Operators of roof and field solar plants lose yield to dust, pollen and bird droppings. Washing by hand is slow and puts people on slippery slopes. They need a solar panel cleaning robot: a radio-steered machine that drives over the panels, scrubs them with hose water and is watched by one operator from the side. Two people carry it onto the array. It must cross from one table of panels to the next, and no metal may touch the glass, even while it crosses. The hose has to follow as the robot turns and must not end up under it. Worn scrubbing parts are changed on site.

| Need | Target or limit |
|---|---|
| Yearly volume | 150 |
| Washed width per pass | at least 1,300 mm |
| Size at work, without the hose and what leads it | at most 1,700 mm along travel, 1,650 mm across |
| Mass, without water | at most 95 kg |
| Carrying | two people, up to 400 N each |
| Speed | at least 35 m/min |
| Slope, wet glass | drive and hold on 20° |
| Gap between level tables | 450 mm |
| Hose | 100 N pull, 30° below level; free to swing full circle |
| Water | half-inch garden quick coupling, up to 6 bar; at most 6 L/min at 3 bar |
| Supply | 48 V battery; 400 W average; 3 h per charge |
| Protection | IP65 |
| Lost radio link | stops within 1 s |
| Change of scrubbing parts | on site, with hand tools |

# The design

**What the slope, the gap and the hose ask**

The pieces add up to about 87.5 kg, 14.5 over my planning figure of 73 kg, so I work the loads at 87.5 kg. On 20° the weight pulls back with 87.5 × 9.81 × sin 20° = 294 N. The hose, 30° below level and so 10° off the slope, adds 100 × cos 10° = 98 N, so the drive needs 392 N plus rolling losses. The gap is the harder demand, because it decides what the robot stands on.

**Tracks, because a wheel falls into the gap**

A wheel smaller than 450 mm across drops between two tables. Two belts with 876 mm between their end wheels bridge the gap, and each lays a 94 mm wide rubber tread on the glass. The mean pressure over the treads' outline is 858 N / (2 × 0.094 × 0.876 m²) = 5.2 kPa, and it is higher under the wheels.

With the mass in the middle, the robot stays level for 438 mm of gap. Over the last 12 mm, or sooner if the hose pulls down at one end, it may tip at either edge. The battery stands 137 mm off the middle and shifts the mass by up to 12.5 × 137 / 87.5 = 20 mm, so at one edge this can begin 20 mm earlier. By then a brush lies over the table on the low side, so the brush has to catch it.

**Two brushes that cover each other's gaps**

One brush hung on two arms leaves bristle-free strips of about 31 and 34 mm at the arms. Arms at the brush's ends would avoid them, but the frame would have to reach out to the full width. I use two 1,450 mm brushes, fore and aft, and turn the second module by half a turn. Its arms then stand at other places across the width, and each brush washes the other's strips.

**Motors at opposite corners**

The inner plates are 602 mm apart. A track motor is 300 mm long and stands on a 14 mm flange, so two on one axis would overlap by 26 mm. They go to diagonally opposite ends, and both tracks stay the same unit.

Each motor gives 16 N m rated at 107 rpm, and 32 at peak. The sprocket's pitch radius is 60.6 mm, so both give 32 / 0.0606 = 528 N rated against the 392 N needed. At 381 mm per turn the speed is 41 m/min. At peak the motor's key presses on the stainless drive shaft with 32 / 0.007 / (2 × 20) = 114 MPa, which 304 bears with its yield of about 205 MPa. The shaft runs in a bearing at each side plate, so belt tension stays off the gearbox. Spring-applied brakes are to hold the slope without power.

The side plates are 8 mm 6061, laser cut. In each, the seats for the bearing housing and the two tube joints are finished in one set-up, to keep the bearings in line. The idler and centre wheels are acetal on aluminium hubs, because bearings pressed straight into acetal would work loose. Two Ø40 × 2 tubes join the tracks.

**Arms that float by their own weight**

A fixed brush would be crushed whenever the robot tips. Each module swings on pins instead. Two stop screws set the bristles 19 mm into the glass and level the brush. The module's weight, estimated at 25 N m about the pivot, limits the bristle load to 25 / 0.274 = 91 N before friction. The arms can rise about 5.5° from work: 4.5° of slot and 1° of play round the plunger. After that, acetal skids, 10 mm clear in normal work, should land before metal does. For service the module swings up 90° and index plungers lock it, with the boom turned to the near side.

The brush motor is 60 mm across and can't go into the brush core's 44 mm bore. It sits on the pivot axis, where its weight loads the swing least. A toothed belt runs 1:1 inside the 15 mm arm. At 10 N m peak its pull is 10 / 0.02546 = 393 N. Set to 230 N a span, the tight span sees 426 N, against the belt's rating of 550 N, and 34 N stay in the slack one. Friction of 0.5 can pull the module down and raise the bristle load to 25 / (0.274 − 0.5 × 0.181) = 136 N. The bristles then need 136 × 0.5 × 0.071 = 4.8 N m, against 6 rated.

**A boom to keep the hose off the tracks**

A hose clipped to the frame twists and gets driven over. A swivelling boom carries the coupling 965 mm from its axis, so on the near side the hose leaves 260 mm outside the brush ends. The Ø28 × 3 tube also carries the water. The downward 50 N bend its root with 50 × 0.95 = 47.5 N m. With the boom's own weight root and swivel take 55 N m, or 55,000 / 1,334 = 41 MPa in the tube, against a yield of about 105 MPa beside a weld in 6061. The swivel's two bearings, 40 mm apart, see 55 / 0.04 = 1,400 N each. The 8 mm top plates keep the tilt to an estimated 0.8°.

Twelve nozzles of 0.4 L/min at 3 bar use 4.8 L/min.

**Processes for 150 a year**

These numbers are too small for casting tools, so nearly everything is laser-cut plate, folded sheet or turned bar. Arms are cut from plate, then milled for the belt. Hoods are 1.2 mm 5052, folded into five facets and made in two lengths. Each brush has four, two of them between the arms. Motor guards are rolled sheet, open underneath to drain.

Gearmotors, track and toothed belts, brushes, bearings, nozzles, battery, drivers, enclosure and safety receiver are bought.

**Power, leads and the stop chain**

Three hours at 400 W take 1,200 Wh, which a 48 V, 25 Ah battery holds only on paper. I allow 20% for ageing, 10% for cold and 5% for the protection board's cut-off, so it needs 1,200 / (0.8 × 0.9 × 0.95) = 1,754 Wh. The battery has 104 cells of 5 Ah and 3.6 V, 13 in series and 8 abreast, which make 40 Ah and 1,872 Wh. They are 21 mm across and 70 mm long, and lie in three rows of up to 36 in a case of 150 × 270 × 150 mm. A taller case would use up the 23 mm under the swivel's cap, which the battery needs on its way out. Each motor has a keyed plug at the box, and the brush leads hang in loops long enough for the arms' swing. About half of the box's heat leaves through metal to a finned sink outside the wall and the rest through the walls, so no cooling air has to pass through the box. The stop button and the receiver's stop relay cut the drivers' enable, the contactor and the brakes' supply without the processor. A lost link does so after 0.5 s.

**Assembly and service**

Each track is built on its inner plate, then the tubes join the two. Motors, carrier with box and battery, top plate, brush modules and boom follow. A module comes off by its two R-clips and collars, once unplugged and its water tube is pulled. To change brushes, the end nuts come off and the hexagon shaft is drawn out. A new toothed belt is a workshop job.

**Check against the brief**

The model that follows doesn't have the safety line or the lower feed tubes yet; both must be in it before release.

| Target | Verdict |
|---|---|
| Washed width | met: 1,450 mm |
| Size | met: about 1,540 mm over the nozzles; 1,458 mm over the brush hubs, about 1,485 with a feed tube's arch |
| Mass | to be weighed with the safety line's fittings: about 87.5 kg without them, which leaves 7.5 kg for what they add |
| Carrying | missed when complete: 429 N each; 368 N with the 12.5 kg battery out, so the battery must go up as a load of its own; each carrier's share to be weighed |
| Speed | met: 41 m/min at rated motor speed |
| Slope | thrust met, at the 95 kg limit too, where 319 + 98 = 417 N plus rolling losses stand against 528 N; grip and the brakes' hold to be tested, as 392 N ask for friction of 0.48 on wet glass, and more when the brushes carry part of the weight. As 87.5 kg could slide or be steered off a roof, a safety line to an anchor above the array must hold the robot; its load, what takes in its slack while the operator steers, and a way clear of tracks and hose have to be worked out |
| Gap, no metal on glass | to be tested, with the nose on bristles and skids |
| Hose pull | boom's static strength met, 41 MPa against about 105; fatigue of its root weld under a jerking hose to be worked out; the hose coupling's hold and the top plate's tilt to be tested |
| Hose swing | missed: the feed tubes stand in the boom's sweep on the far side. That the hose stays out from under the robot isn't shown either: with the boom along travel it leaves, at one end, only about 95 mm beyond the nozzles, so what takes up its slack must be found |
| Water | flow met: 4.8 L/min; nozzles, saddles and valve rated 10 bar; the swivel's seals to be tested at 6 bar |
| 3 h at 400 W | met by the sum: 1,872 × 0.8 × 0.9 × 0.95 = 1,280 Wh, or 3.2 h, after ageing, cold and the protection board's cut-off. The 400 W average itself is open: brushes at 2 × 4.8 × 26.2 = 251 W and a climb at 392 × 0.68 = 267 W together exceed it before losses, so the mean over a whole wash has to be worked out, then measured |
| IP65 | motors, battery, enclosure and connectors rated IP65 or better; the whole to be tested |
| Lost link | power cut after 0.5 s; full stop within 1 s to be tested |
| Brush change | met: hand tools |
| 150 a year | suited to the processes; not costed |

The sweep is blocked because the tubes arch freely to the far ends of the hoods. They must run below boom and hose instead, to inlets nearer the middle of the spray pipes; their slack for the arms' 90° swing has to be worked out. Until then the operator keeps the hose on the near side and leads a strayed boom back the way it came.

design.py (build123d, millimetres) builds the pieces and their assembly, and ends with product, the parts list, where each made piece names the folder of its shop programs. Its other words: bodies: what moves as one, the first standing still; joins: how the copies of a body hold; joints: a tree, each at 0 in the pose drawn; stops: copies that meet at the end of a range; couples: gears, screws, belts and cables; rolls: how it runs on the floor; cables: drawn only; order: each copy with the way it comes from, and how far; show: about six seconds of the product at work; along: threaded on before the wire is fixed; yearly: how many are made in a year; spec: the ratings, loads, sizes and flows of such a product; drives: what moves each axis; tools: tool points with their payload; tolerances: datums, sizes and fits that matter, by piece. Part 1 of 4:

FILE: design.py
"""Tracked solar panel cleaning robot with two wet roller brushes and a swivelling hose boom."""

import math
from collections import defaultdict, namedtuple

from build123d import *


# ---------------------------------------------------------------- sizes
PITCH = {3: 0.5, 4: 0.7, 5: 0.8, 6: 1, 8: 1.25, 10: 1.5, 12: 1.75}  # metric coarse threads
CLEAR = {3: 3.4, 4: 4.5, 5: 5.5, 6: 6.6, 8: 9, 10: 11, 12: 13}
LEAD_IN = 0.5
EDGE_BREAK = 0.3  # what the abrasive brush takes off the cut edges of sheets that are too large to tumble
BEARINGS = {"6805": (25, 28.8, 37, 7), "3805": (25, 28.8, 37, 10), "6004": (20, 27, 42, 12), "6001": (12, 17.1, 28, 8)}  # bore, inner ring, outside, width
CIRCLIP_D, CIRCLIP_GROOVE, CIRCLIP_T, CIRCLIP_PLAY, CIRCLIP_ROOM = 23.9, 1.3, 1.2, 0.1, 34  # DIN 471 25 x 1.2

# Track units: x along the track, y up from the axles, z outward from the belt's middle.
TRACK_GAUGE, AXLE_Z = 725, 72
LINK, LINKS, SPROCKET_TEETH = 25.4, 84, 15  # the lugs and their sprocket
LINK_R = LINK * SPROCKET_TEETH / (2 * math.pi)
WHEEL_X = LINK * (LINKS - SPROCKET_TEETH) / 4
WHEEL_R, WHEEL_W, LUG_GROOVE, RIM_BORE, WHEEL_SEAT = 57, 100, 15, 104, 20
WHEEL_HUB_D, WHEEL_FLANGE, WHEEL_PCD = 48, (68, 3), 58
BELT_W, BELT_R, TREAD_W, LUG_W, LUG_H, NOTCH = 102, 66, 94, 14.5, 5, (4, 1.5)
PLATE_T, PLATE_H, PLATE_IN = 8, 115, 53.5
PLATE_OUT = PLATE_IN + PLATE_T
ROD_X, ROD_Y, ROD_D, ROD_WALL, ROD_END = 280, 6, 40, 2, 8
ROD_L = TRACK_GAUGE - 2 * PLATE_OUT - 2 * ROD_END
RIVET_NUT_D, RIVET_NUT_L = 7, 12  # M5
ROLLER_X, ROLLER_R = 240, 21
EYE_AT, HANDLE_AT, PEEP_AT, PEEP_D = (194, 36), (205, 2), (238, 7), 37
BRACKET_SCREWS = [(337, 34), (394, 12)]
POST_X, SLOT_X, SLOT_L, JACK_H = -478, -430, 60, 8.5
HOUSING_D, HOUSING_PCD, FLANGE_L, FLANGE_SINK, SLEEVE_D = 44, 54, 14, (9.5, 6), 14
KEY_W, KEY_L, KEY_DEEP, SEAT_D, DRUM_WEB, MOTOR_KEYWAY_L = 8, 45, 4, 28, 17.5, 25  # DIN 6885 A 8 x 7
SHAFT_HOLLOW, DRUM_HOLES, SPROCKET_WINDOWS = (14, 90), (24, 35), (33, 52, 18)  # lightening: diameter and depth; diameter and circle's radius; radius, angle and width

# Gearmotors: z along the shaft from the flange's face.
MOTOR_D, MOTOR_L, MOTOR_FLANGE, MOTOR_PCD, MOTOR_SHAFT, GLAND_Z = 60, 300, (80, 6), 70, 14, -275
TRACK_PILOT, BRUSH_PILOT = 40, 55
GUARD_R, GUARD_T, GUARD_LEG, GUARD_SCREW_Y = 37.5, 0.8, 20, -9
GLAND_TURN = -25
COLLAR_T, COLLAR_Z = 8, (-39, -251)
COLLAR_LEG, COLLAR_SLIT, COLLAR_EAR, COLLAR_BELLY = 24, 1, 9, (12, -42)  # split, so that it goes onto a motor with its lead on: a U from above and a cap from below

# Brush modules: an arm's x runs from its pivot to the brush, z from its lid's side to its motor's side.
PIVOT_X, PIVOT_Z, ARM_L, SERVICE = 381, 181, 295, 90
BRUSH_D, DIP = 180, 4
BRUSH_Z = BRUSH_D / 2
ARM_TILT = math.degrees(math.asin((PIVOT_Z - BRUSH_Z) / ARM_L))
BRUSH_X = PIVOT_X + ARM_L * math.cos(math.radians(ARM_TILT))
ARM_T, LID_T, HEAD_R, NOSE_R = 15, 2, 71, 40
POCKET_R, POCKET_DEEP, POCKET_BELLY, ISLAND_R, DRAIN_D = 29.5, 12, (120, 0, 50), 6, 5
HOLLOW_WALL, HOLLOW_RING_R, HOLLOW_CORNER = 5, 42, 5.5  # three hollows lighten an arm's head, under its lid
POCKET_NOSE_R = 31  # lets a slack belt pass over the brush pulley's rim
BOSS_R, BOSS_D, BOSS_L, BOLT_ANGLES, TUBE_ANGLE = 55, 28, 14, (0, 240), 120
ADAPTER_T, ADAPTER_R, BRACKET_T, BRACKET_R, PIVOT_GAP = 10, 71, 8, 75, 4
PIVOT_FLOAT = 2  # a module is located at its driven arm alone; the idle arm's pin floats by this much either way, for the 1.5 by which frame and module may differ
ADAPTER_Z = -LID_T - BOSS_L - ADAPTER_T
BRACKET_Z = ADAPTER_Z - PIVOT_GAP - BRACKET_T
PIVOTS = {"driven": ("Pivot pin", "Pivot bush", 0), "idle": ("Float pin", "Float bush", PIVOT_FLOAT)}
IDLE_ARM = TRACK_GAUGE / 2 + PLATE_OUT - BRACKET_Z
DRIVEN_ARM = IDLE_ARM - TRACK_GAUGE
TUBE_D, TUBE_WALL, TUBE_SLOT = 22, 3, 23
TRACK_GUARD, BRUSH_GUARD = (-12, 330, 180), (-27, 310, TUBE_ANGLE - 90 + GLAND_TURN)  # start, length, the gland's angle
TUBE_MOUTH, TUBE_OUT = 24, 16  # the way out of a bracket, and the stub that lies on the driven end's stop screw
TUBE_START = BRACKET_Z - TUBE_OUT
TUBE_L = TRACK_GAUGE + ARM_T - TUBE_START
WORK_TILT = ARM_TILT + DIP
TUBE_REST, TUBE_SPIGOT = TUBE_ANGLE - WORK_TILT, 4
LOCK_R, LOCK_ANGLE, LOCK_STROKE, LOCK_HOLE, STOP_X, STOP_H = 58, 12, 9, 7, 32, 9
FLOAT = (-2, 4.5)  # degrees about the working position: down for worn bristles; up so little that over a 520 gap the leading bristles, and then the skids, catch the robot
SKID_T, SKID_R, SKID_REACH, SKID_SOLE_R, SKID_BORE = 8, 42, 60, 32, 44  # at work it stands 10 clear of the glass
PIN_D, PIN_OUT, CLIP_Z = 16, 46, 26
PIVOT_PLAY, PIVOT_COLLAR_L = 0.8, 45  # the end play lets the R-clip in when adapter disc and bracket are both of thick plate (EN 485-3)
CUP_D, CUP_PCD, CUP_FLANGE, CUP_T, CUP_BOSS = 82, 70, 6, 9, 46
# The brush pulley runs in a double-row angular contact bearing, which takes the belt's 460 N and their 6.3 N m of tilt
DRIVE_WIDER = BEARINGS["3805"][3] - BEARINGS["6805"][3]
JOURNAL_D = 25.01  # m5: the inner rings turn under a standing load, so they are pressed on, with retaining compound to keep water out of the fit
TAKE_UP, CAM_D, CAM_T = 1.5, 16, 5  # a cam moves the bearing cup by TAKE_UP either way, to stretch the belt to 230 N a span, of which 34 N stay in the slack one at peak torque
RIB_BOLTS = [(-106.5, 8), (-106.5, -8)]  # from the brush's axis, along the arm
PULLEY_TEETH, PULLEY_PITCH, PULLEY_W, PULLEY_D, BRUSH_BELT_W, BELT_BACK = 32, 5, 10, 49.8, 9, 1.7  # HTD 5M
PULLEY_GROOVE, BELT_TOOTH = (2.16, 1.56, 7, 0.48), (2.06, 1.49, 3, 0.43)  # HTD 5M: depth, radius, flank angle, and the radius into the land
RIM_D, RIM_T, BELT_WAY = 53, 1, 9.5  # the two pulleys have their rims on opposite sides, and guide the belt between them
BRUSH_RIM_T = 0.8  # with this rim, and teeth no longer than the belt's way, the brush pulley clears lid and floor in an arm of thin or thick plate (EN 485-3)
PULLEY_L, BRUSH_PULLEY_L = RIM_T + PULLEY_W, BRUSH_RIM_T + BELT_WAY
PULLEY_Z = POCKET_DEEP - RIM_T - BRUSH_PULLEY_L
BRUSH_L, CORE_D, CORE_BORE, CORE_GAP, DOG_R = 1450, 62, 44, 15, 26
HUB_FLANGE, HUB_SPIGOT, HUB_PLAY, NECK_D = 4, 20, 0.5, 28.5  # HUB_PLAY lies at each face of a flange: the cores float by 2, so nothing clamps the bearings
NECK_L = CORE_GAP - HUB_FLANGE - 2 * HUB_PLAY
END_HUB_IN, V_RING_L, V_RING_SEAT = 45, 6, (27, 5)  # the V-ring sits in a groove of the brush pulley's neck, which its bearing holds both ways
HEX, HEX_BORE, HEX_MOUTH, SHAFT_L = 17, 17.2, 21, 1370
HOOD_T, HOOD_Z, HOOD_TOP = 1.2, 113.5, (-47, 33)
HOOD_REAR, HOOD_FRONT = [(-32, 86), (-62, 98)], [(-22, 70), (-61, 16)]  # each fold's angle, and the facet behind it
HOOD_SHORT = BRUSH_L / 2 - IDLE_ARM - ARM_T
HOOD_LONG = BRUSH_L / 2 + DRIVEN_ARM - LID_T
HOOD_SCREWS = [("rear", 0, 17), ("rear", 0, 39), ("front", 0, 17), ("rear", 1, 83)]  # side, facet, distance from its fold
LIP_SCREW, WINDOW_HOLES = ("front", 1, 8.5), (126, 4)
WINDOW, PORT_AT, PORT_IN, PORT_D = (112, 115, 22), 53, 30, 20
RIB_T, RIB_R, RAIL_D, RAIL_WALL, RAIL_AT, PIPE_AT, RIB_SPARE_HOLE = 8, 93, 18, 2, (-40, 99), (76, 76), (-104, -3)
SKIRT_T, SKIRT_W, SKIRT_EDGE = 2, 45, 13
NOZZLES, NOZZLE_PITCH, NOZZLE_ANGLE, PORT_ANGLE = 6, 250, -50, 68
NOZZLE_Z = [(k - (NOZZLES - 1) / 2) * NOZZLE_PITCH for k in range(NOZZLES)]

# Central unit.
SHEET_T, TRAY_Z, TRAY_WALL, TRAY_Y, SADDLE_L, SADDLE_W = 3, 52, 259, (-260, 230), 300, 42
FLOOR_Z, ROD_TOP = TRAY_Z + SHEET_T, AXLE_Z + ROD_Y + ROD_D / 2
BOX_AT, BOX_SIZE, BOX_H, BOX_LID_H, BOX_WALL = (91, -10), (280, 400), 165, 40, 4
BOX_FEET, BOX_BOSSES, BOX_BOSS_H, BOX_PILLARS, DECK_T = (200, 330), (220, 300), 14, (254, 374), 4
BATTERY_AT, BATTERY_SIZE, STRAP_W, STOP_L, STOP_LEG = (-137, 23), (150, 270, 150), 40, 130, 25
STOP_RISE, BATTERY_PLAY, POLE_H = 10, 2, 8  # with its strap off, the battery is lifted over the near stop, drawn forward and tipped out over the track
BOX_STRAP_W, WEBBING_T, BOX_RIM = 50, 1.5, (2, 4)
TOP_Y, TOP_Z, FOOT_SCREWS, WING_SCREWS, FLANGE_SCREW = -24, 281, 110, 80, 22
WING_T, BRACE_T, LEG_T, LEG_BAR = 8, 8, 5, 34  # under the 55 N m of hose and boom the swivel tilts by 0.8 degrees, and the boom stays 4 clear of the brace's bolts
WING_BEND_R, LEG_BEND_R = 12, 6.5
BRACE_X, BRACE_Y, BRACE_W = (-55, 187), 111, 32
SWIVEL_WING, SIDE_WING = (-135, 17), (205, 11)  # where each folds down, and by how much
SIDE_WING_EDGE = 168
SWIVEL_X, SWIVEL_SQUARE, SWIVEL_BLOCK, VALVE_AT, VALVE_SCREWS = -100, 46, 15, (-105, 96), [(-10, -34), (10, -34)]
SWIVEL_D, SWIVEL_L, SWIVEL_HOLES, BEARING_SPAN = 43, 59, 37, 40  # two 6805 bearings take the boom's moment, 1400 N each, and the water's thrust of 120 N
CAP_AF, CAP_D, CAP_SPIGOT, CAP_L, CAP_SCREW_Z, CAP_PORT_Z, CAP_TURN = 41, 38, 12, 29, 8, 20.5, 225
STEM_D, STEM_SEALS, SEAL_GROOVE, SPINDLE_Z = 16, (1.5, 6), (12.7, 2.65), -3
SPINDLE_AF, SPINDLE_FLATS = 30, 11  # for the spanner that holds it while the boom is screwed on
BOOM_D, BOOM_WALL, BOOM_L, BOOM_Z, BOOM_DROOP, BOOM_TURN = 28, 3, 930, 340, 3, -125
ELBOW, ELBOW_H = 36, 42
ELBOW_Z = TOP_Z + WING_T + SWIVEL_BLOCK + 1 + SPINDLE_FLATS
HOSE_D, HOSE_BORE, HOSE_SEAT, HOSE_BEND, HOSE_DROOP, BALL_AT, BALL_R = 15, 10, 44, 105, 20, 60, 22
SEAL_NECK, SEAL_NECK_D, SEAL_BORE = 3.15, 21.7, 25  # an O-ring lies in the relief of each of the boom's threads, squeezed by 17 %
SEAL_LEAD, SEAL_LEAD_ANGLE = 1.5, 20  # the cone that leads an O-ring into its bore, ISO 3601-2
SEAL_LAND, SEAL_LAND_D = 2, 24.8  # a land behind the ring keeps it past that cone
SEAL_SEAT = SEAL_NECK + SEAL_LAND
BOOM_END, BOOM_SPIGOT, BOOM_END_BORE = 50, 10, 16  # the tube is too long for the lathe, so the nipple's seat is a turned end, welded on and dressed flush
BOOM_THREAD, SPINDLE_THREAD_L, NIPPLE_THREAD_L = (24, 1.5), 14, 12
LOWER_SEAT, UPPER_SEAT = CAP_SPIGOT - SPINDLE_Z, SWIVEL_L - SPINDLE_Z  # where the spindle's bearings begin and end
SPINDLE_HEAD = UPPER_SEAT + 1 + SPINDLE_FLATS
NIPPLE_COLLAR, NIPPLE_SEAL, NIPPLE_GROOVE = 35, 51.5, (11.4, 3.15)
NIPPLE_IN, SPINDLE_L = NIPPLE_THREAD_L + SEAL_SEAT, SPINDLE_HEAD + SEAL_SEAT + SPINDLE_THREAD_L
BOARD_AT, BOARD_SIZE, BOARD_SCREWS, BOARD_T, STANDOFF = (-58, 68), (120, 90), (110, 80), 1.6, 10
BOARD_PLUGS = {"supply": (52, -20), "contactor": (52, 0), "stop button": (52, 18), "lamp": (34, 37), "receiver": (14, 37), "fan": (-52, -20),
               **{f"driver {k + 1}": (24 * k - 36, -37) for k in range(4)}, "precharge": (-52, 18)}
# What stands on the mounting plate: place and screw spacing
DRIVERS_AT, DRIVER_SCREWS = [(-60, -108), (60, -108), (-60, -36), (60, -36)], 98
UNITS_AT = {"Converter": ((65, 52), 72), "Contactor": ((60, 115), 60), "Fuse holder": ((-10, 150), 60), "Distribution block": ((-74, 128), 68),
            "Brake chopper": ((60, 13), 98), "Precharge resistor": ((66, 155), 60), "Precharge relay": ((-60, 11), 42)}
# The drivers' heat goes through metal, with paste in each joint: mounting plate > heat bridge > the heat sink's boss, which stands through the wall > its fins under the fan.
COOLER_SIZE, COOLER_Z, SINK_BASE, SINK_BOSS, SINK_FINS, FAN_T = (96, 78), 56, 4, (64, 8), (11, 4.5, 1.5, 12), 12  # fins: count, pitch, thickness, height
BRIDGE_L, BRIDGE_FOOT, BRIDGE_H, BRIDGE_T, BRIDGE_SCREW_X, BRIDGE_FOOT_X, BRIDGE_FOOT_Y = 100, 60, 70, 8, 18, (-36, 0, 36), 36

# Outer rings lie against a shoulder in seats of aluminium, which are 0.02 tight except at the track drives.
SEAT_6805, SEAT_6004, SEAT_6001 = (round(BEARINGS[size][2] - 0.02, 2) for size in ("6805", "6004", "6001"))
# A drive shaft's bearings are pressed onto it, and slide into greased H7 seats with some end play, so that the cap comes off by hand for a change of belt.
SLIDING_SEAT, DRIVE_END_PLAY = BEARINGS["6805"][2], 0.5


def journal(z, size):
    """The steps of a brush bearing's seat that begins at z, with its circlip's groove."""
    width = BEARINGS[size][3]
    groove = z + width + CIRCLIP_PLAY
    return [(NECK_D, z), (JOURNAL_D, groove), (CIRCLIP_D, groove + CIRCLIP_GROOVE), (JOURNAL_D, z + width + NECK_L - BEARINGS["6805"][3])]


def cup_steps(wider):
    return [(CUP_D, CUP_FLANGE), (CUP_BOSS, CUP_T + wider)], [(SEAT_6805, BEARINGS["6805"][3] + wider), (CIRCLIP_ROOM, CUP_T + wider)]


def pin_steps(play):
    return [(24, 4), (PIN_D + 0.04, 4 + ADAPTER_T), (PIN_D - 0.15, 4 + ADAPTER_T + PIVOT_GAP + BRACKET_T + play + PIN_OUT)], []


def bush_steps(play):
    flange = PIVOT_GAP - play
    return [(28, flange), (20.06, flange + BRACKET_T)], [(PIN_D, flange + BRACKET_T)]


DRIVE_NECK, V_RING_HEEL = NECK_L + LID_T + PULLEY_Z, NECK_L - V_RING_L

# Turned pieces: the steps outside and inside, each a diameter and the z at which it ends.
TURNED = {
    "Plate spacer": ([(20, 2 * PLATE_IN)], []),
    "Rod sleeve": ([(SLEEVE_D - 0.02, 6), (24, 6 + 2 * PLATE_IN), (SLEEVE_D - 0.02, 12 + 2 * PLATE_IN)], [(10.5, 12 + 2 * PLATE_IN)]),
    "Track wheel": ([(2 * WHEEL_R, (WHEEL_W - LUG_GROOVE) / 2), (100, (WHEEL_W + LUG_GROOVE) / 2), (2 * WHEEL_R, WHEEL_W)],
                    [(RIM_BORE, WHEEL_W / 2 - WHEEL_SEAT + WHEEL_FLANGE[1]), (WHEEL_HUB_D, WHEEL_W / 2 + WHEEL_SEAT), (RIM_BORE, WHEEL_W)]),
    "Wheel hub": ([WHEEL_FLANGE, (WHEEL_HUB_D - 0.05, 2 * WHEEL_SEAT)], [(SEAT_6004, 12), (36, 2 * WHEEL_SEAT - 12), (SEAT_6004, 2 * WHEEL_SEAT)]),
    "Wheel sleeve": ([(26, 2 * WHEEL_SEAT - 24)], [(20.1, 2 * WHEEL_SEAT - 24)]),
    "Centre axle": ([(26, PLATE_IN - WHEEL_SEAT), (19.99, 2 * PLATE_IN)], []),
    "Idler axle": ([(10, 23.5), (26, 77 - WHEEL_SEAT), (19.99, 130.5), (10, 154)], []),
    "Wheel spacer": ([(26, PLATE_IN - WHEEL_SEAT)], [(20.1, PLATE_IN - WHEEL_SEAT)]),
    "Support roller": ([(2 * ROLLER_R, (WHEEL_W - LUG_GROOVE) / 2), (30, (WHEEL_W + LUG_GROOVE) / 2), (2 * ROLLER_R, WHEEL_W)],
                       [(SEAT_6001, 8), (25, 92), (SEAT_6001, WHEEL_W)]),
    "Roller axle": ([(9.9, PLATE_T), (16, 11.5), (11.99, 115), (9.9, 2 * PLATE_OUT)], []),
    "Roller sleeve": ([(16, WHEEL_W - 16)], [(12.2, WHEEL_W - 16)]),
    "Roller spacer": ([(16, 3.5)], [(12.1, 3.5)]),
    "Drive shaft": ([(JOURNAL_D, 17.5), (28.5, 40), (36, 46), (SEAT_D - 0.04, 95.5), (JOURNAL_D, 131.5)], [(MOTOR_SHAFT, 23), (20, 32)]),
    "Drive drum": ([(2 * WHEEL_R, (WHEEL_W - LUG_GROOVE) / 2)], [(SEAT_D, DRUM_WEB), (RIM_BORE, (WHEEL_W - LUG_GROOVE) / 2)]),
    "Drive spacer": ([(36, 26.1), (28.5, 28.1)], [(25.1, 28.1)]),  # leaves 0.4 of end play
    "Motor flange": ([(HOUSING_D - 0.02, PLATE_T), (MOTOR_FLANGE[0], PLATE_T + FLANGE_L)], [(SLIDING_SEAT, 7), (32, 18.5), (TRACK_PILOT, PLATE_T + FLANGE_L)]),
    "Bearing cap": ([(HOUSING_D - 0.02, PLATE_T), (66, PLATE_T + 5)], [(SLIDING_SEAT, 7 + DRIVE_END_PLAY), (32, 9)]),
    "Rod end": ([(ROD_D, ROD_END), (ROD_D - 2 * ROD_WALL - 0.3, 28)], []),
    "Arm spacer": ([(BOSS_D, BOSS_L)], [(10.5, BOSS_L)]),
    "Tube end": ([(15.8, TUBE_SPIGOT), (BOSS_D, TUBE_SPIGOT + BOSS_L)], [(12, TUBE_SPIGOT + BOSS_L)]),
    "Pivot pin": pin_steps(0),
    "Float pin": pin_steps(PIVOT_FLOAT),
    "Pivot bush": bush_steps(0),
    "Float bush": bush_steps(PIVOT_FLOAT),
    "Pivot collar": ([(26, PIVOT_COLLAR_L)], [(PIN_D, PIVOT_COLLAR_L)]),
    "Bearing cup": cup_steps(0),
    "Drive cup": cup_steps(DRIVE_WIDER),
    "Core hub": ([(CORE_D, HUB_FLANGE), (CORE_BORE - 0.2, HUB_FLANGE + HUB_SPIGOT)], []),
    "Idle sleeve": (journal(NECK_L + LID_T + ARM_T, "6805"), []),
    "End hub": ([(CORE_BORE - 0.2, END_HUB_IN), (CORE_D, END_HUB_IN + HUB_FLANGE)],
                [(20, END_HUB_IN - (BRUSH_L - SHAFT_L) / 2), (9, 13), (36, END_HUB_IN + HUB_FLANGE)]),  # its nut draws it onto the shaft's end
    "Motor pulley": ([(RIM_D, RIM_T), (PULLEY_D, PULLEY_L)], [(MOTOR_SHAFT, PULLEY_L)]),
    "Brush pulley": ([(NECK_D, V_RING_HEEL), (V_RING_SEAT[0], V_RING_HEEL + V_RING_SEAT[1]), (NECK_D, DRIVE_NECK), (RIM_D, DRIVE_NECK + BRUSH_RIM_T), (PULLEY_D, DRIVE_NECK + BRUSH_PULLEY_L),
                      *journal(NECK_L + LID_T + ARM_T, "3805")], []),
    "Swivel housing": ([(SWIVEL_D, SWIVEL_L - SWIVEL_BLOCK), (1.5 * SWIVEL_SQUARE, SWIVEL_L)],
                       [(CAP_D, CAP_SPIGOT), (SEAT_6805, CAP_SPIGOT + 7), (33, CAP_SPIGOT + BEARING_SPAN), (SEAT_6805, SWIVEL_L)]),
    "Swivel cap": ([(CAP_D - 0.05, CAP_SPIGOT), (48, CAP_L)], [(CIRCLIP_ROOM, 4), (STEM_D, CAP_L - 3)]),
    "Swivel spindle": ([step for z in STEM_SEALS for step in ((STEM_D - 0.1, z), (SEAL_GROOVE[0], z + SEAL_GROOVE[1]))]
                       + [(STEM_D - 0.1, LOWER_SEAT - 3.5), (24.99, LOWER_SEAT - CIRCLIP_PLAY - CIRCLIP_GROOVE), (CIRCLIP_D, LOWER_SEAT - CIRCLIP_PLAY), (24.99, UPPER_SEAT - 7),
                          (25.01, UPPER_SEAT), (NECK_D, UPPER_SEAT + 1), (35, SPINDLE_HEAD), (SEAL_LAND_D, SPINDLE_HEAD + SEAL_LAND), (SEAL_NECK_D, SPINDLE_HEAD + SEAL_SEAT), (BOOM_THREAD[0], SPINDLE_L)],
                       [(9, SPINDLE_L)]),
    "Boom end": ([(BOOM_D - 2 * BOOM_WALL - 0.3, BOOM_SPIGOT), (BOOM_D, BOOM_SPIGOT + BOOM_END)], [(BOOM_END_BORE, BOOM_SPIGOT + BOOM_END)]),
    "Hose nipple": ([(BOOM_THREAD[0], NIPPLE_THREAD_L), (SEAL_NECK_D, NIPPLE_THREAD_L + SEAL_NECK), (SEAL_LAND_D, NIPPLE_IN), (32, NIPPLE_COLLAR), (17, 42), (13.5, 45.15), (17, 47.5), (15.8, NIPPLE_SEAL),
                     (NIPPLE_GROOVE[0], NIPPLE_SEAL + NIPPLE_GROOVE[1]), (15.8, 57)], [(8, 57)]),  # the plug of a 1/2 inch garden quick coupling, Gardena pattern: nose 15.8, O-ring 10.5 x 2.7
}

# ---------------------------------------------------------------- features that many pieces share
Bore = namedtuple("Bore", "at way d depth kind size pitch", defaults=("plain", 0, 0))  # kind: plain, ream, tap, blind (tapped), sink, flat, step (ends in the drill's point), seal (an O-ring's bore)
UP, DOWN = (0, 0, 1), (0, 0, -1)
FLIP = Rot(180, 0, 0)
Z = lambda z: Pos(0, 0, z)
ON_FACE, HANGING = (Align.CENTER, Align.CENTER, Align.MIN), (Align.CENTER, Align.MAX)


def polar(r, angle, z=0):
    return Vector(r * math.cos(math.radians(angle)), r * math.sin(math.radians(angle)), z)


def ring_of(r, count, start=0):
    return [tuple(polar(r, start + 360 * k / count))[:2] for k in range(count)]


def grid(size):
    return [(a * size[0] / 2, b * size[1] / 2) for a in (-1, 1) for b in (-1, 1)]


def mirrored(*points):
    return [(s * x, y) for x, y in points for s in (-1, 1)]


def through(points, top, d, kind="plain", size=0, pitch=0):
    """Holes from the face at z = top down to z = 0."""
    return [Bore((x, y, top), DOWN, d, top, kind, size, pitch) for x, y in points]


def radial(r, angle, z, d, depth, kind="plain", pitch=0):
    return Bore(tuple(polar(r, angle, z)), tuple(polar(-1, angle)), d, depth, kind, 0, pitch)


def seal_mouth(d):
    return d + 2 * SEAL_LEAD * math.tan(math.radians(SEAL_LEAD_ANGLE))


def drill(bores):
    """Cuts holes into the part that is being built. A blind thread has three pitches of core hole and the drill's point under it."""
    for b in bores:
        with Locations(Plane(b.at, z_dir=b.way)):
            Cylinder(b.d / 2, b.depth, align=ON_FACE, mode=Mode.SUBTRACT)
            if b.kind == "sink":
                Cone(b.size / 2, 0, b.size / 2, align=ON_FACE, mode=Mode.SUBTRACT)
            if b.kind == "flat":
                Cylinder(b.size[0] / 2, b.size[1], align=ON_FACE, mode=Mode.SUBTRACT)
            if b.kind == "seal":
                Cone(seal_mouth(b.d) / 2, b.d / 2, SEAL_LEAD, align=ON_FACE, mode=Mode.SUBTRACT)
            if b.kind in ("step", "seal"):
                with Locations((0, 0, b.depth)):
                    Cone(b.d / 2, 0, 0.3 * b.d, align=ON_FACE, mode=Mode.SUBTRACT)
            if b.kind == "blind":
                pitch = b.pitch or PITCH[b.d]
                Cylinder((b.d - pitch) / 2, b.depth + 3 * pitch, align=ON_FACE, mode=Mode.SUBTRACT)
                with Locations((0, 0, b.depth + 3 * pitch)):
                    Cone((b.d - pitch) / 2, 0, 0.3 * (b.d - pitch), align=ON_FACE, mode=Mode.SUBTRACT)


def break_edges(t, rounds=()):
    """Breaks the cut edges of the sheet that is being built, t thick. rounds: the diameters of its round holes that lie open to the hand; the others are seats, or lie under heads."""
    normals = defaultdict(list)
    for face in faces():
        for edge in face.edges():
            normals[edge].append(face.normal_at(edge @ 0.5))
    square = [edge for edge, (a, *b) in normals.items() if b and abs(a.dot(b[0])) < 0.5]
    along = [edge for edge in square if edge.geom_type != GeomType.LINE or abs(edge.length - t) > 0.1]
    chamfer([edge for edge in along if not edge.is_closed or round(2 * edge.radius, 1) in rounds], min(EDGE_BREAK, t / 4))


def contour(steps, sign):
    """The (r, z) corners of a row of steps, with a lead-in at both ends and on each high shoulder that faces an end. sign: 1 outside, -1 inside."""
    points, start = [], 0
    sizes = [sign * d / 2 for d, _ in steps]
    for k, (d, end) in enumerate(steps):
        r, lead = d / 2, min(LEAD_IN, (end - start) / 4)
        first = k == 0 or sizes[k] - sizes[k - 1] >= 1.9 and sizes[k] > max(sizes[:k])
        last = k == len(steps) - 1 or sizes[k] - sizes[k + 1] >= 1.9 and sizes[k] > max(sizes[k + 1:])
        points += [(r - sign * lead, start), (r, start + lead)] if first else [(r, start)]
        points += [(r, end - lead), (r - sign * lead, end)] if last else [(r, end)]
        start = end
    return points


def bore_contour(name):
    """A turned piece's inside, with the floor of a blind bore."""
    outside, inside = TURNED[name]
    if not inside:
        return [(0, 0), (0, outside[-1][1])]
    points = contour(inside, -1)
    if inside[-1][1] < outside[-1][1]:
        return points[:-2] + [(inside[-1][0] / 2, inside[-1][1]), (0, inside[-1][1]), (0, outside[-1][1])]
    return points


def half_section(points):
    with BuildSketch(Plane.XZ) as sketch:
        Polygon(*points, align=None)
    return sketch.sketch


def turned(name):
    return half_section(contour(TURNED[name][0], 1) + bore_contour(name)[::-1])


def hull(*circles):
    """The outline round circles (x, y, r), given counter-clockwise."""
    corners = []
    for (x0, y0, r0), (x1, y1, r1) in zip(circles, circles[1:] + circles[:1]):
        out = math.degrees(math.atan2(y1 - y0, x1 - x0) - math.acos((r0 - r1) / math.hypot(x1 - x0, y1 - y0)))
        corners += [Vector(x0, y0) + polar(r0, out), Vector(x1, y1) + polar(r1, out)]
    with BuildSketch() as sketch:
        Polygon(*corners, align=None)
        for x, y, r in circles:
            with Locations((x, y)):
                Circle(r)
    return sketch.sketch


def arc_slot(r, start, sweep, width):
    with BuildSketch() as sketch:
        with BuildLine(mode=Mode.PRIVATE) as path:
            CenterArc((0, 0), r, start, sweep)
        SlotArc(path.wire(), width)
    return sketch.sketch


class Folds:
    """A sheet of thickness t with parallel folds, inside radius r (t if left out). The base runs from x0 to x1; rear and front list (angle, length of the next facet), measured on the underside."""

    def __init__(self, t, x0, x1, rear=(), front=(), r=0):
        self.t, self.r, self.k = t, r or t, 0.43 if r > t else 0.38
        self.bends, self.marks, self.ends = {}, {}, {}
        for side, way, x, legs in (("rear", -1, x0, rear), ("front", 1, x1, front)):
            place = Location()
            for k, (angle, length) in enumerate(legs):
                setback = (self.r + t * (angle > 0)) * math.tan(math.radians(abs(angle) / 2))
                allowance = math.radians(abs(angle)) * (self.r + self.k * t)
                start = x - way * setback
                axis = Vector(start, 0, self.r + t if angle > 0 else -self.r)
                after = place * Pos(axis) * Rot(0, -way * angle, 0) * Pos(-axis) * Pos(-way * allowance, 0, 0)
                self.bends[side, k] = (start, way * allowance, angle, axis, place, after)
                self.marks[side, k] = start + way * (allowance - setback)
                x, place = self.marks[side, k] + way * length, after
            self.ends[side] = x

    def flat(self, side, facet, distance):
        """Where a point of a facet lies in the blank."""
        return self.marks[side, facet] + (distance if side == "front" else -distance)

    def top(self, side, facet, distance, y):
        """The same point on the folded sheet's upper face."""
        return self.bends[side, facet][5] * Pos(self.flat(side, facet, distance), y, self.t)

    def fold(self, blank):
        face, reach = blank.face(), 2000
        band = lambda a, b: face.intersect(Face.make_rect(abs(b - a), reach).moved(Pos((a + b) / 2, 0))).faces()
        edge = lambda side, k: self.bends[side, k][0] if (side, k) in self.bends else (reach if side == "front" else -reach)
        solids = [Solid.extrude(f, (0, 0, self.t)) for f in band(edge("rear", 0), edge("front", 0))]
        for (side, k), (start, allowance, angle, axis, before, after) in self.bends.items():
            solids += [Solid.extrude(f, (0, 0, self.t)).moved(after) for f in band(start + allowance, edge(side, k + 1))]
            for zone in band(start, start + allowance):
                box = zone.bounding_box()
                cut = Face.make_rect(box.size.Y, self.t, Plane((start, box.center().Y, self.t / 2), (0, 1, 0), (1, 0, 0)))
                solids.append(Solid.revolve(cut, abs(angle), Axis(axis, (0, -math.copysign(1, allowance * angle), 0))).moved(before))
        return solids[0].fuse(*solids[1:]).clean()


def plain_turned(name, bores=()):
    with BuildPart() as part:
        revolve(turned(name), Axis.Z)
        drill(bores)
    return part.part


def length_of(name):
    return TURNED[name][0][-1][1]


def end_threads(length, d, depth):
    return [Bore((0, 0, 0), UP, d, depth, "blind"), Bore((0, 0, length), DOWN, d, depth, "blind")]


# ---------------------------------------------------------------- track units
HOLES = {}  # the drilled, reamed and tapped holes of each piece
HOUSING_SCREWS = ring_of(HOUSING_PCD / 2, 4, 45)
ROLLER_Y = ROLLER_R - WHEEL_R
HOLES["Side plate"] = (through(mirrored(*BRACKET_SCREWS), PLATE_T, 8, "tap") + through([(WHEEL_X + x, y) for x, y in HOUSING_SCREWS], PLATE_T, 5, "tap")
                       + through(mirrored((ROLLER_X, ROLLER_Y)) + [(POST_X, 0)], PLATE_T, 10) + through([(0, 0)], PLATE_T, CLEAR[6]))
PLATE_SEATS = [([(WHEEL_X, 0)], HOUSING_D), (mirrored((ROD_X, ROD_Y)), SLEEVE_D)]  # finished H7 in one set-up: they keep the drive's two bearings in line within 0.1


def side_plate_blank(stock=0):
    with BuildSketch() as sketch:
        SlotCenterToCenter(2 * WHEEL_X, PLATE_H)
        with BuildSketch(mode=Mode.SUBTRACT):
            with Locations(*mirrored((101, -1))):
                RectangleRounded(170, 70, 15)
            with Locations(*mirrored((342, 0))):
                RectangleRounded(80, 78, 15)
            with Locations(*mirrored(BRACKET_SCREWS[0])):
                Circle(11, mode=Mode.SUBTRACT)
            fillet(vertices(Select.LAST).filter_by(lambda v: abs(abs(v.X) - BRACKET_SCREWS[0][0]) < 11), 1)
        for points, d in ((mirrored(PEEP_AT), PEEP_D), (mirrored(EYE_AT, HANDLE_AT), CLEAR[8]), *[(points, d - stock) for points, d in PLATE_SEATS]):
            with Locations(*points):
                Circle(d / 2, mode=Mode.SUBTRACT)
        with Locations((SLOT_X, 0)):
            SlotOverall(SLOT_L, 10.3, mode=Mode.SUBTRACT)
    return sketch.sketch


def make_side_plate():
    with BuildPart() as part:
        extrude(side_plate_blank(), PLATE_T)
        break_edges(PLATE_T, [PEEP_D])
        drill(HOLES["Side plate"])
    return part.part


HOLES["Plate spacer"] = end_threads(2 * PLATE_IN, 8, 16)
WHEEL_SCREWS, WHEEL_WEB = ring_of(WHEEL_PCD / 2, 3, 30), 2 * WHEEL_SEAT - WHEEL_FLANGE[1]
HOLES["Track wheel"] = ([Bore((x, y, WHEEL_W / 2 + WHEEL_SEAT), DOWN, 18, WHEEL_WEB) for x, y in ring_of(37, 6)]
                        + [Bore((x, y, WHEEL_W / 2 + WHEEL_SEAT - WHEEL_WEB), UP, 4, 15, "blind") for x, y in WHEEL_SCREWS])
HOLES["Wheel hub"] = [Bore((x, y, 0), UP, CLEAR[4], WHEEL_FLANGE[1]) for x, y in WHEEL_SCREWS]
HOLES["Centre axle"] = end_threads(2 * PLATE_IN, 6, 15)
HOLES["Idler axle"] = [radial(5, 0, length_of("Idler axle") / 2 + s * (PLATE_OUT + JACK_H), 5, 10, "tap") for s in (-1, 1)]
HOLES["Motor flange"] = (through(ring_of(MOTOR_PCD / 2, 4, GLAND_TURN), PLATE_T + FLANGE_L, 5, "tap")
                         + through(HOUSING_SCREWS, PLATE_T + FLANGE_L, CLEAR[5], "flat", FLANGE_SINK))
HOLES["Motor flange"] = [b._replace(depth=FLANGE_L) for b in HOLES["Motor flange"]]
HOLES["Bearing cap"] = [b._replace(depth=5) for b in through(HOUSING_SCREWS, PLATE_T + 5, CLEAR[5])]
HOLES["Rod end"] = through([(0, 0)], length_of("Rod end"), 10, "tap")
HOLES["Connecting rod"] = [radial(ROD_D / 2, 0, TOP_Y + s * FOOT_SCREWS, RIVET_NUT_D, 4)._replace(kind="sink", size=RIVET_NUT_D + 1) for s in (-1, 1)]


def make_plate_spacer():
    return plain_turned("Plate spacer", HOLES["Plate spacer"])


def make_rod_sleeve():
    return plain_turned("Rod sleeve")


def make_track_wheel():
    return plain_turned("Track wheel", HOLES["Track wheel"])


def make_wheel_hub():
    return plain_turned("Wheel hub", HOLES["Wheel hub"])


def make_wheel_sleeve():
    return plain_turned("Wheel sleeve")


def make_centre_axle():
    return plain_turned("Centre axle", HOLES["Centre axle"])


def make_idler_axle():
    return plain_turned("Idler axle", HOLES["Idler axle"])


def make_wheel_spacer():
    return plain_turned("Wheel spacer")


def make_support_roller():
    return plain_turned("Support roller")


def make_roller_axle():
    return plain_turned("Roller axle")


def make_roller_sleeve():
    return plain_turned("Roller sleeve")


def make_roller_spacer():
    return plain_turned("Roller spacer")


def make_drive_spacer():
    return plain_turned("Drive spacer")


def make_motor_flange():
    return plain_turned("Motor flange", HOLES["Motor flange"])


def make_bearing_cap():
    return plain_turned("Bearing cap", HOLES["Bearing cap"])


def make_rod_end():
    return plain_turned("Rod end", HOLES["Rod end"])


SHAFT_MIDDLE = 71  # from the drive shaft's motor end to the sprocket's middle
MOTOR_KEYWAY, DRIVE_KEYWAY = (5, 9.3), (KEY_W, 17.3)  # DIN 6885 hub keyways: width, and depth from the axis


def keyway(size):
    with BuildSketch() as sketch:
        Rectangle(size[1], size[0], align=(Align.MIN, Align.CENTER))
    return sketch.sketch


HOLES["Drive shaft"] = [Bore((0, 0, length_of("Drive shaft")), DOWN, *SHAFT_HOLLOW, "step")]
HOLES["Drive drum"] = through(ring_of(DRUM_HOLES[1], 6, 30), DRUM_WEB, DRUM_HOLES[0])


def make_drive_shaft():
    with BuildPart() as part:
        revolve(turned("Drive shaft"), Axis.Z)
        drill(HOLES["Drive shaft"])
        extrude(keyway(MOTOR_KEYWAY), MOTOR_KEYWAY_L, mode=Mode.SUBTRACT)
        with BuildSketch(Plane((SEAT_D / 2 - KEY_DEEP, 0, SHAFT_MIDDLE), (0, 0, 1), (1, 0, 0))):
            SlotOverall(KEY_L, KEY_W)
        extrude(amount=5, mode=Mode.SUBTRACT)
    return part.part


def make_drive_drum():
    with BuildPart() as part:
        revolve(turned("Drive drum"), Axis.Z)
        drill(HOLES["Drive drum"])
        extrude(keyway(DRIVE_KEYWAY), DRUM_WEB, mode=Mode.SUBTRACT)
    return part.part


SPROCKET_HOLES = ring_of(34, 3, 60)


def sprocket_blank(bore):
    r, sweep, width = SPROCKET_WINDOWS
    windows = [arc_slot(r, a - sweep / 2, sweep, width) for a in (0, 120, 240)]
    with BuildSketch() as sketch:
        Circle(WHEEL_R)
        with PolarLocations(0, SPROCKET_TEETH):
            Polygon((WHEEL_R - LUG_H - 1, -4), (WHEEL_R + 1, -7), (WHEEL_R + 1, 7), (WHEEL_R - LUG_H - 1, 4), align=None, mode=Mode.SUBTRACT)
        fillet(sketch.vertices(), 1.5)
        Circle(bore / 2, mode=Mode.SUBTRACT)
        add(windows, mode=Mode.SUBTRACT)
    return sketch.sketch


HOLES["Sprocket"] = through(SPROCKET_HOLES, LUG_GROOVE, CLEAR[6])


def make_sprocket():
    with BuildPart() as part:
        extrude(sprocket_blank(SEAT_D), LUG_GROOVE)
        extrude(keyway(DRIVE_KEYWAY), LUG_GROOVE, mode=Mode.SUBTRACT)
        drill(HOLES["Sprocket"])
    return part.part


POSTS = {"Tension post": (18, 17, 9.9, 7), "Stop post": (20, 18, 12.05, 7)}  # square, height, spigot and its length
HOLES["Tension post"] = [radial(9, 0, JACK_H, CLEAR[5], 18)]
HOLES["Stop post"] = [radial(10, 0, STOP_H, 8, 20, "tap")]


def post(name):
    square, height, spigot, length = POSTS[name]
    with BuildPart() as part:
        Box(square, square, height, align=ON_FACE)
        Cylinder(spigot / 2, length, align=(Align.CENTER, Align.CENTER, Align.MAX))
        chamfer(part.faces().sort_by(Axis.Z)[0].edges(), LEAD_IN)
        drill(HOLES[name])
    return part.part


def make_tension_post():
    return post("Tension post")


def make_stop_post():
    return post("Stop post")


def make_connecting_rod():
    with BuildPart() as part:
        Cylinder(ROD_D / 2, ROD_L)
        Hole(ROD_D / 2 - ROD_WALL)
        drill(HOLES["Connecting rod"])
    return part.part


def make_rivet_nut():
    """As set: its bulge lies against the inside of the rod's wall."""
    r, bulge = RIVET_NUT_D / 2, ROD_D / 2 - math.sqrt((ROD_D / 2 - ROD_WALL) ** 2 - (RIVET_NUT_D / 2 + 1) ** 2)
    with BuildPart() as part:
        revolve(half_section([(2.5, 0), (2.5, -RIVET_NUT_L), (r, -RIVET_NUT_L), (r, -bulge - 1.4), (r + 1, -bulge - 1.4), (r + 1, -bulge), (r, -bulge), (r, -0.5), (r + 0.5, 0)]), Axis.Z)
    return part.part


def round_belt(half, r, count):
    """Places at even steps round a belt's pitch line, from the +x wheel's far side: on the wheels' centre line, with x pointing outward."""
    places, turn = [], math.pi * r
    for k in range(count):
        s = (k * (4 * half + 2 * turn) / count + turn / 2) % (4 * half + 2 * turn)
        flip, s = (Rot(0, 0, 180), s - 2 * half - turn) if s >= 2 * half + turn else (Location(), s)
        places.append(flip * (Pos(half, 0) * Rot(0, 0, math.degrees(s / r) - 90) if s < turn else Pos(half - s + turn, 0) * Rot(0, 0, 90)))
    return places


def make_track_belt():
    """Its steel cords run unbroken on the pitch line, LINK_R; only the edges beside the tread are notched, and not so deep. A row of drive lugs along its middle also keeps it on the wheels."""
    with BuildPart() as part:
        with BuildSketch():
            SlotCenterToCenter(2 * WHEEL_X, 2 * BELT_R)
            SlotCenterToCenter(2 * WHEEL_X, 2 * WHEEL_R, mode=Mode.SUBTRACT)
        extrude(amount=BELT_W / 2, both=True)
        with BuildSketch(Plane.XY.offset(TREAD_W / 2), Plane.XY.offset(-BELT_W / 2)):
            with Locations(*[p * Pos(BELT_R, 0) for p in round_belt(WHEEL_X, LINK_R, 2 * LINKS)[1::2]]):
                Rectangle(2 * NOTCH[0], NOTCH[1])
        extrude(amount=(BELT_W - TREAD_W) / 2, mode=Mode.SUBTRACT)
        with BuildSketch():
            with Locations(*round_belt(WHEEL_X, LINK_R, LINKS)):
                Polygon((WHEEL_R - LUG_H, -3), (WHEEL_R + 1, -5.4), (WHEEL_R + 1, 5.4), (WHEEL_R - LUG_H, 3), align=None)
        extrude(amount=LUG_W / 2, both=True)
    return part.part


def make_tread():
    with BuildPart() as part:
        with BuildSketch():
            SlotCenterToCenter(2 * WHEEL_X, 2 * AXLE_Z)
            SlotCenterToCenter(2 * WHEEL_X, 2 * BELT_R, mode=Mode.SUBTRACT)
            with Locations(*[p * Pos(AXLE_Z, 0) for p in round_belt(WHEEL_X, LINK_R, 2 * LINKS)]):
                Rectangle(7, 3, mode=Mode.SUBTRACT)
        extrude(amount=TREAD_W / 2, both=True)
    return part.part


def make_handle():
    with BuildPart() as part:
        with BuildSketch(Plane.YZ.offset(HANDLE_AT[0] - 8)):
            with Locations((0, 25)):
                Rectangle(26, 50)
            with Locations((0, 50)):
                Circle(13)
        extrude(amount=16)
        mirror(about=Plane.YZ)
        with Locations((0, 0, 50)):
            Cylinder(12, 2 * HANDLE_AT[0], rotation=(0, 90, 0))
        drill([Bore((x, 0, 0), UP, 8, 16) for x, _ in mirrored(HANDLE_AT)])
    return part.part


def make_eye_bolt():
    """The eye of DIN 580 M8 on a long shank."""
    with BuildPart() as part:
        Cylinder(10, 6, align=ON_FACE)
        Cylinder(4, 20, align=(Align.CENTER, Align.CENTER, Align.MAX))
        with Locations((0, 0, 18)):
            Torus(14, 4, rotation=(0, 90, 0))
    return part.part


def make_drive_key():
    with BuildPart() as part:
        with BuildSketch(Plane((SEAT_D / 2 - KEY_DEEP, 0, 0), (0, 0, 1), (1, 0, 0))):
            SlotOverall(KEY_L, KEY_W)
        extrude(amount=7)
    return part.part


# ---------------------------------------------------------------- gearmotors and their guards
def gearmotor(pilot, boss, seams):
    """Flange, planetary gear, motor, brake and Hall sensor cap in a row; seams: where they meet."""
    with BuildPart() as part:
        top = (Align.CENTER, Align.CENTER, Align.MAX)
        Cylinder(MOTOR_D / 2, MOTOR_L, align=top)
        chamfer(part.edges().sort_by(Axis.Z)[0], 3)
        Cylinder(MOTOR_FLANGE[0] / 2, MOTOR_FLANGE[1], align=top)
        Cylinder(pilot / 2 - 0.02, boss, align=ON_FACE)
        for z in seams:
            revolve(half_section([(29, z), (31, z), (31, z + 2), (29, z + 2)]), Axis.Z, mode=Mode.SUBTRACT)
        with Locations(Rot(0, 0, GLAND_TURN) * Pos(MOTOR_D / 2, 0, GLAND_Z)):
            Box(4, 30, 20, mode=Mode.SUBTRACT)
        drill([Bore((0, 0, boss), DOWN, 17, 20 + boss), radial(MOTOR_D / 2 - 2, GLAND_TURN, GLAND_Z, 12, 12)]
              + [Bore((x, y, 0), DOWN, CLEAR[5], MOTOR_FLANGE[1]) for x, y in ring_of(MOTOR_PCD / 2, 4)])
    return part.part


def output_shaft(shoulder, length, key):
    with BuildPart() as part:
        revolve(half_section([(0, -19.9), (8.45, -19.9), (8.45, shoulder), (6.99, shoulder), (6.99, length - 0.5), (6.5, length), (0, length)]), Axis.Z)
        with Locations((6.5, 0, length - 0.5 - key / 2)):
            Box(5, 4.96, key)
    return part.part


def make_track_motor():
    return gearmotor(TRACK_PILOT, 3, (-85, -205, -240))


def make_brush_motor():
    return gearmotor(BRUSH_PILOT, 2.5, (-75, -230))


def make_track_motor_shaft():
    return output_shaft(4, 27, 20)

def make_brush_motor_shaft():
    return output_shaft(ARM_T - POCKET_DEEP, ARM_T - POCKET_DEEP + PULLEY_L, 9)


COLLAR_BORE_R, COLLAR_SCREW_X, COLLAR_SEAT = MOTOR_D / 2 + 0.15, (GUARD_R + MOTOR_D / 2) / 2, -COLLAR_LEG - COLLAR_SLIT - COLLAR_EAR
HOLES["Guard collar"] = ([Bore((s * GUARD_R, GUARD_SCREW_Y, COLLAR_T / 2), (-s, 0, 0), 4, GUARD_R - MOTOR_D / 2, "tap") for s in (-1, 1)]
                         + [Bore((s * COLLAR_SCREW_X, -COLLAR_LEG, COLLAR_T / 2), (0, 1, 0), 3, 8, "blind") for s in (-1, 1)])
HOLES["Collar cap"] = [Bore((s * COLLAR_SCREW_X, COLLAR_SEAT, COLLAR_T / 2), (0, 1, 0), CLEAR[3], COLLAR_EAR) for s in (-1, 1)]


def collar_blank():
    with BuildSketch() as sketch:
        Circle(GUARD_R)
        Rectangle(2 * GUARD_R, COLLAR_LEG, align=HANGING)
        Circle(COLLAR_BORE_R, mode=Mode.SUBTRACT)
        Rectangle(2 * COLLAR_BORE_R, GUARD_R, align=HANGING, mode=Mode.SUBTRACT)
    return sketch.sketch


def make_guard_collar():
    with BuildPart() as part:
        extrude(collar_blank(), COLLAR_T)
        drill(HOLES["Guard collar"])
    return part.part


def collar_cap_blank():
    half = [COLLAR_BELLY, (MOTOR_D / 2, COLLAR_SEAT), (GUARD_R, COLLAR_SEAT), (GUARD_R, COLLAR_SEAT + COLLAR_EAR)]
    with BuildSketch() as sketch:
        Polygon(*half, *[(-x, y) for x, y in half[::-1]], align=None)
        Circle(COLLAR_BORE_R, mode=Mode.SUBTRACT)
    return sketch.sketch


def make_collar_cap():
    with BuildPart() as part:
        extrude(collar_cap_blank(), COLLAR_T)
        drill(HOLES["Collar cap"])
    return part.part


GUARD_TIP_R, GLAND_HOLE = TUBE_D / 2 + 0.5, 22


def guard(size, circles):
    """A sheet rolled round circles, with two straight legs; it is open underneath to drain. A slot runs from the gland down through one leg, so it lifts off with the lead in place."""
    start, length, gland = size
    outline = lambda more: hull(*[(x, y, r + more) for x, y, r in circles]) if len(circles) > 1 else Face(Wire.make_circle(circles[0][2] + more))
    outer, inner = outline(GUARD_T), outline(0)
    with BuildPart() as part:
        with BuildSketch(Plane.XY.offset(start)):
            add(outer)
            add(inner, mode=Mode.SUBTRACT)
            Rectangle(3 * GUARD_R, 2 * GUARD_R, align=HANGING, mode=Mode.SUBTRACT)
            with Locations(*mirrored((GUARD_R + GUARD_T / 2, 0))):
                Rectangle(GUARD_T, GUARD_LEG, align=HANGING)
        extrude(amount=-length)
        break_edges(GUARD_T)
        with BuildSketch(Plane.XY.offset(GLAND_Z)):
            Polygon((0, 0), polar(2 * GUARD_R, gland), (math.copysign(2 * GUARD_R, 90 - gland), -GUARD_R), (0, -GUARD_R), align=None)
        extrude(amount=GLAND_HOLE / 2, both=True, mode=Mode.SUBTRACT)
        drill([radial(GUARD_R + 4, gland, GLAND_Z, GLAND_HOLE, 10)] + [Bore((GUARD_R + 2, GUARD_SCREW_Y, z), (-1, 0, 0), CLEAR[4], 2 * GUARD_R + 4) for z in COLLAR_Z])
    return part.part


def make_track_guard():
    return guard(TRACK_GUARD, [(0, 0, GUARD_R)])


def make_brush_guard():
    return guard(BRUSH_GUARD, [(0, 0, GUARD_R), (0, BOSS_R, GUARD_TIP_R)])


# ---------------------------------------------------------------- brush arms and their suspension
BOLTS_AT = [tuple(polar(BOSS_R, a))[:2] for a in BOLT_ANGLES]
TUBE_AT = tuple(polar(BOSS_R, TUBE_ANGLE))[:2]
ARM_RIB_BOLTS = [(ARM_L + x, y) for x, y in RIB_BOLTS]
CUP_SCREWS = ring_of(CUP_PCD / 2, 4)
LID_SCREW, SKID_SCREWS = (125, 0), [tuple(polar(CUP_PCD / 2, a))[:2] for a in (-45, 45, 180)]  # the last shares a cup screw's hole
CAM_AT, LOWEST = (ARM_L - (CUP_D + CAM_D) / 2, 0), WORK_TILT - 90  # LOWEST: the way down at work
on_nose = lambda points: [(ARM_L + x, y) for x, y in points]
SHAFT_WAY, TUBE_PIN_HOLE = 32, 5.2  # a screw through the cross tube pins it in each arm
HOLES["Brush arm"] = (through(ring_of(MOTOR_PCD / 2, 4), ARM_T, 5, "tap") + through(on_nose(CUP_SCREWS + SKID_SCREWS[:2]) + [LID_SCREW, CAM_AT], ARM_T, 4, "tap")
                      + through(ARM_RIB_BOLTS, ARM_T, CLEAR[5]) + through(BOLTS_AT, ARM_T, 10.5)
                      + [radial(HEAD_R, TUBE_ANGLE, ARM_T / 2, TUBE_PIN_HOLE, 7), radial(BOSS_R - TUBE_D / 2, TUBE_ANGLE, ARM_T / 2, 5, BOSS_R - (TUBE_D + BRUSH_PILOT) / 2 + 0.5, "tap")])
HOLES["Brush arm"].append(Bore(tuple(Vector(ARM_L, 0) + polar(NOSE_R, LOWEST, POCKET_DEEP / 2)), tuple(polar(-1, LOWEST)), DRAIN_D, NOSE_R - POCKET_NOSE_R + 0.5))  # drains the belt's room


def arm_outline():
    return hull((0, 0, HEAD_R), (ARM_L, 0, NOSE_R))


def arm_blank(pilot):
    with BuildSketch() as sketch:
        add(arm_outline())
        for at, d in (((0, 0), pilot), ((ARM_L, 0), SHAFT_WAY), (TUBE_AT, TUBE_D + 0.3)):
            with Locations(at):
                Circle(d / 2, mode=Mode.SUBTRACT)
    return sketch.sketch


def arm_pocket():
    """The toothed belt's room, with an island round each screw"""
    belly, island = hull(POCKET_BELLY, (ARM_L, 0, POCKET_NOSE_R)), hull((MOTOR_PCD / 2, 0, ISLAND_R), (BOSS_R, 0, BOSS_D / 2))
    with BuildSketch() as sketch:
        with Locations((POCKET_BELLY[0] / 2, 0)):
            SlotCenterToCenter(POCKET_BELLY[0], 2 * POCKET_R)
        add(belly)
        add(island, mode=Mode.SUBTRACT)
        with Locations(LID_SCREW):
            Circle(ISLAND_R, mode=Mode.SUBTRACT)
        SlotCenterPoint(((CAM_AT[0] + ARM_L - CUP_PCD / 2) / 2, 0), CAM_AT, 2 * ISLAND_R, mode=Mode.SUBTRACT)
        with Locations((ARM_RIB_BOLTS[0][0], 0)):
            SlotCenterToCenter(2 * RIB_BOLTS[0][1], 2 * ISLAND_R, rotation=90, mode=Mode.SUBTRACT)
    return sketch.sketch


def arm_hollows():
    """They leave a rim, a ring for the motor's screws, a wall to the belt's room, and a spoke to the cross tube and to the bolt that mirrors it"""
    inside = hull((0, 0, HEAD_R - HOLLOW_WALL), (ARM_L, 0, NOSE_R - HOLLOW_WALL))
    belly = hull((*POCKET_BELLY[:2], POCKET_BELLY[2] + HOLLOW_WALL), (ARM_L, 0, NOSE_R))
    with BuildSketch() as sketch:
        add(inside)
        add(belly, mode=Mode.SUBTRACT)
        Circle(HOLLOW_RING_R, mode=Mode.SUBTRACT)
        Rectangle(ARM_L, 2 * (POCKET_R + HOLLOW_WALL), align=(Align.MIN, Align.CENTER), mode=Mode.SUBTRACT)
        with PolarLocations(BOSS_R, 2, TUBE_ANGLE, 2 * (BOLT_ANGLES[1] - TUBE_ANGLE)):
            Rectangle(BOSS_R, TUBE_D + 2 * HOLLOW_WALL, mode=Mode.SUBTRACT)
        offset(amount=-HOLLOW_CORNER)
        offset(amount=HOLLOW_CORNER)
    return sketch.sketch


def make_brush_arm():
    with BuildPart() as part:
        extrude(arm_blank(BRUSH_PILOT), ARM_T)
        break_edges(ARM_T)
        extrude(arm_hollows(), POCKET_DEEP, dir=UP, mode=Mode.SUBTRACT)
        extrude(arm_pocket(), POCKET_DEEP, dir=UP, mode=Mode.SUBTRACT)
        drill(HOLES["Brush arm"])
    return part.part


def lid_blank(open_head=False):
    with BuildSketch() as sketch:
        add(arm_outline())
        holes = [([TUBE_AT], TUBE_SLOT), (BOLTS_AT, CLEAR[10]), (ARM_RIB_BOLTS, CLEAR[5]), ([LID_SCREW, *on_nose(SKID_SCREWS)], CLEAR[4])]
        for points, d in holes + [([(0, 0)], BRUSH_PILOT)] * open_head:
            with Locations(*points):
                Circle(d / 2, mode=Mode.SUBTRACT)
        with Locations((ARM_L, 0)):
            SlotCenterToCenter(2 * TAKE_UP, NECK_D + 1, mode=Mode.SUBTRACT)
    return sketch.sketch


def make_arm_lid():
    """Shuts the belt's room; it is bedded on flange sealant."""
    with BuildPart() as part:
        extrude(lid_blank(), LID_T)
        break_edges(LID_T)
    return part.part


def make_idle_lid():
    """It is bedded on flange sealant too, which keeps water out of the head's hollows."""
    with BuildPart() as part:
        extrude(lid_blank(open_head=True), LID_T)
        break_edges(LID_T, [BRUSH_PILOT])
    return part.part


def make_v_ring():
    """V-ring VA-28. It is stretched onto the pulley's neck and its lip is pressed back by the lid, so it is drawn into both"""
    r, lip = V_RING_SEAT[0] / 2 - 0.5, -0.7
    with BuildPart() as part:
        revolve(half_section([(r, V_RING_L), (r, 2), (r + 5.6, lip), (r + 6.8, lip), (r + 6.8, 0.4), (r + 2.6, 2.6), (r + 5, 2.6), (r + 4.4, V_RING_L)]), Axis.Z)
    return part.part


HOLES["Skid"] = [Bore((x, y, 0), UP, CLEAR[4], SKID_T, "sink", 9) for x, y in SKID_SCREWS]


def skid_blank():
    """Lands on the glass before any metal does"""
    with BuildSketch() as sketch:
        add(hull((0, 0, SKID_R), (*tuple(polar(SKID_REACH - SKID_SOLE_R, LOWEST))[:2], SKID_SOLE_R)))
        Circle(SKID_BORE / 2, mode=Mode.SUBTRACT)
    return sketch.sketch


def make_skid():
    with BuildPart() as part:
        extrude(skid_blank(), SKID_T)
        drill(HOLES["Skid"])
    return part.part


HOLES["Belt cam"] = through([(0, -TAKE_UP)], CAM_T, CLEAR[4]) + through([(0, 4.5)], CAM_T, 3)  # its screw, and a hole for the pin that turns it


def make_belt_cam():
    with BuildPart() as part:
        Cylinder(CAM_D / 2, CAM_T, align=ON_FACE)
        drill(HOLES["Belt cam"])
    return part.part


def make_circlip():
    with BuildPart() as part:
        with BuildSketch():
            with Locations((-0.6, 0)):
                Circle(CIRCLIP_D / 2 + 2.4)
            with Locations(*[(CIRCLIP_D / 2 + 1.8, y) for y in (-3.6, 3.6)]):
                Circle(2.1)
                Circle(1, mode=Mode.SUBTRACT)
            Circle(CIRCLIP_D / 2, mode=Mode.SUBTRACT)
            Rectangle(CIRCLIP_D, 3.4, align=(Align.MIN, Align.CENTER), mode=Mode.SUBTRACT)
        extrude(amount=CIRCLIP_T)
    return part.part


HOLES["Adapter disc"] = (through([(0, 0)], ADAPTER_T, PIN_D, "ream") + through(BOLTS_AT, ADAPTER_T, 10, "tap")
                         + through([tuple(polar(LOCK_R, LOCK_ANGLE - SERVICE + WORK_TILT))[:2]], ADAPTER_T, LOCK_HOLE))


def adapter_blank():
    """At work the plunger lies in the slot, which lets the brush float; for service it drops into a hole."""
    windows = [arc_slot(30, a - 28, 56, 16) for a in (60, 180, 300)] + [arc_slot(LOCK_R, LOCK_ANGLE + WORK_TILT - FLOAT[1], FLOAT[1] - FLOAT[0], 8)]
    with BuildSketch() as sketch:
        Circle(ADAPTER_R)
        add(windows, mode=Mode.SUBTRACT)
        with Locations(TUBE_AT):
            Circle(TUBE_D / 2 + 0.2, mode=Mode.SUBTRACT)
    return sketch.sketch


def make_adapter_disc():
    with BuildPart() as part:
        extrude(adapter_blank(), ADAPTER_T)
        drill(HOLES["Adapter disc"])
    return part.part


BRACKET_FEET = [(x - PIVOT_X, y + AXLE_Z - PIVOT_Z) for x, y in BRACKET_SCREWS]
STOP_AT = Rot(0, 0, TUBE_REST - 90) * Pos(STOP_X, BOSS_R)
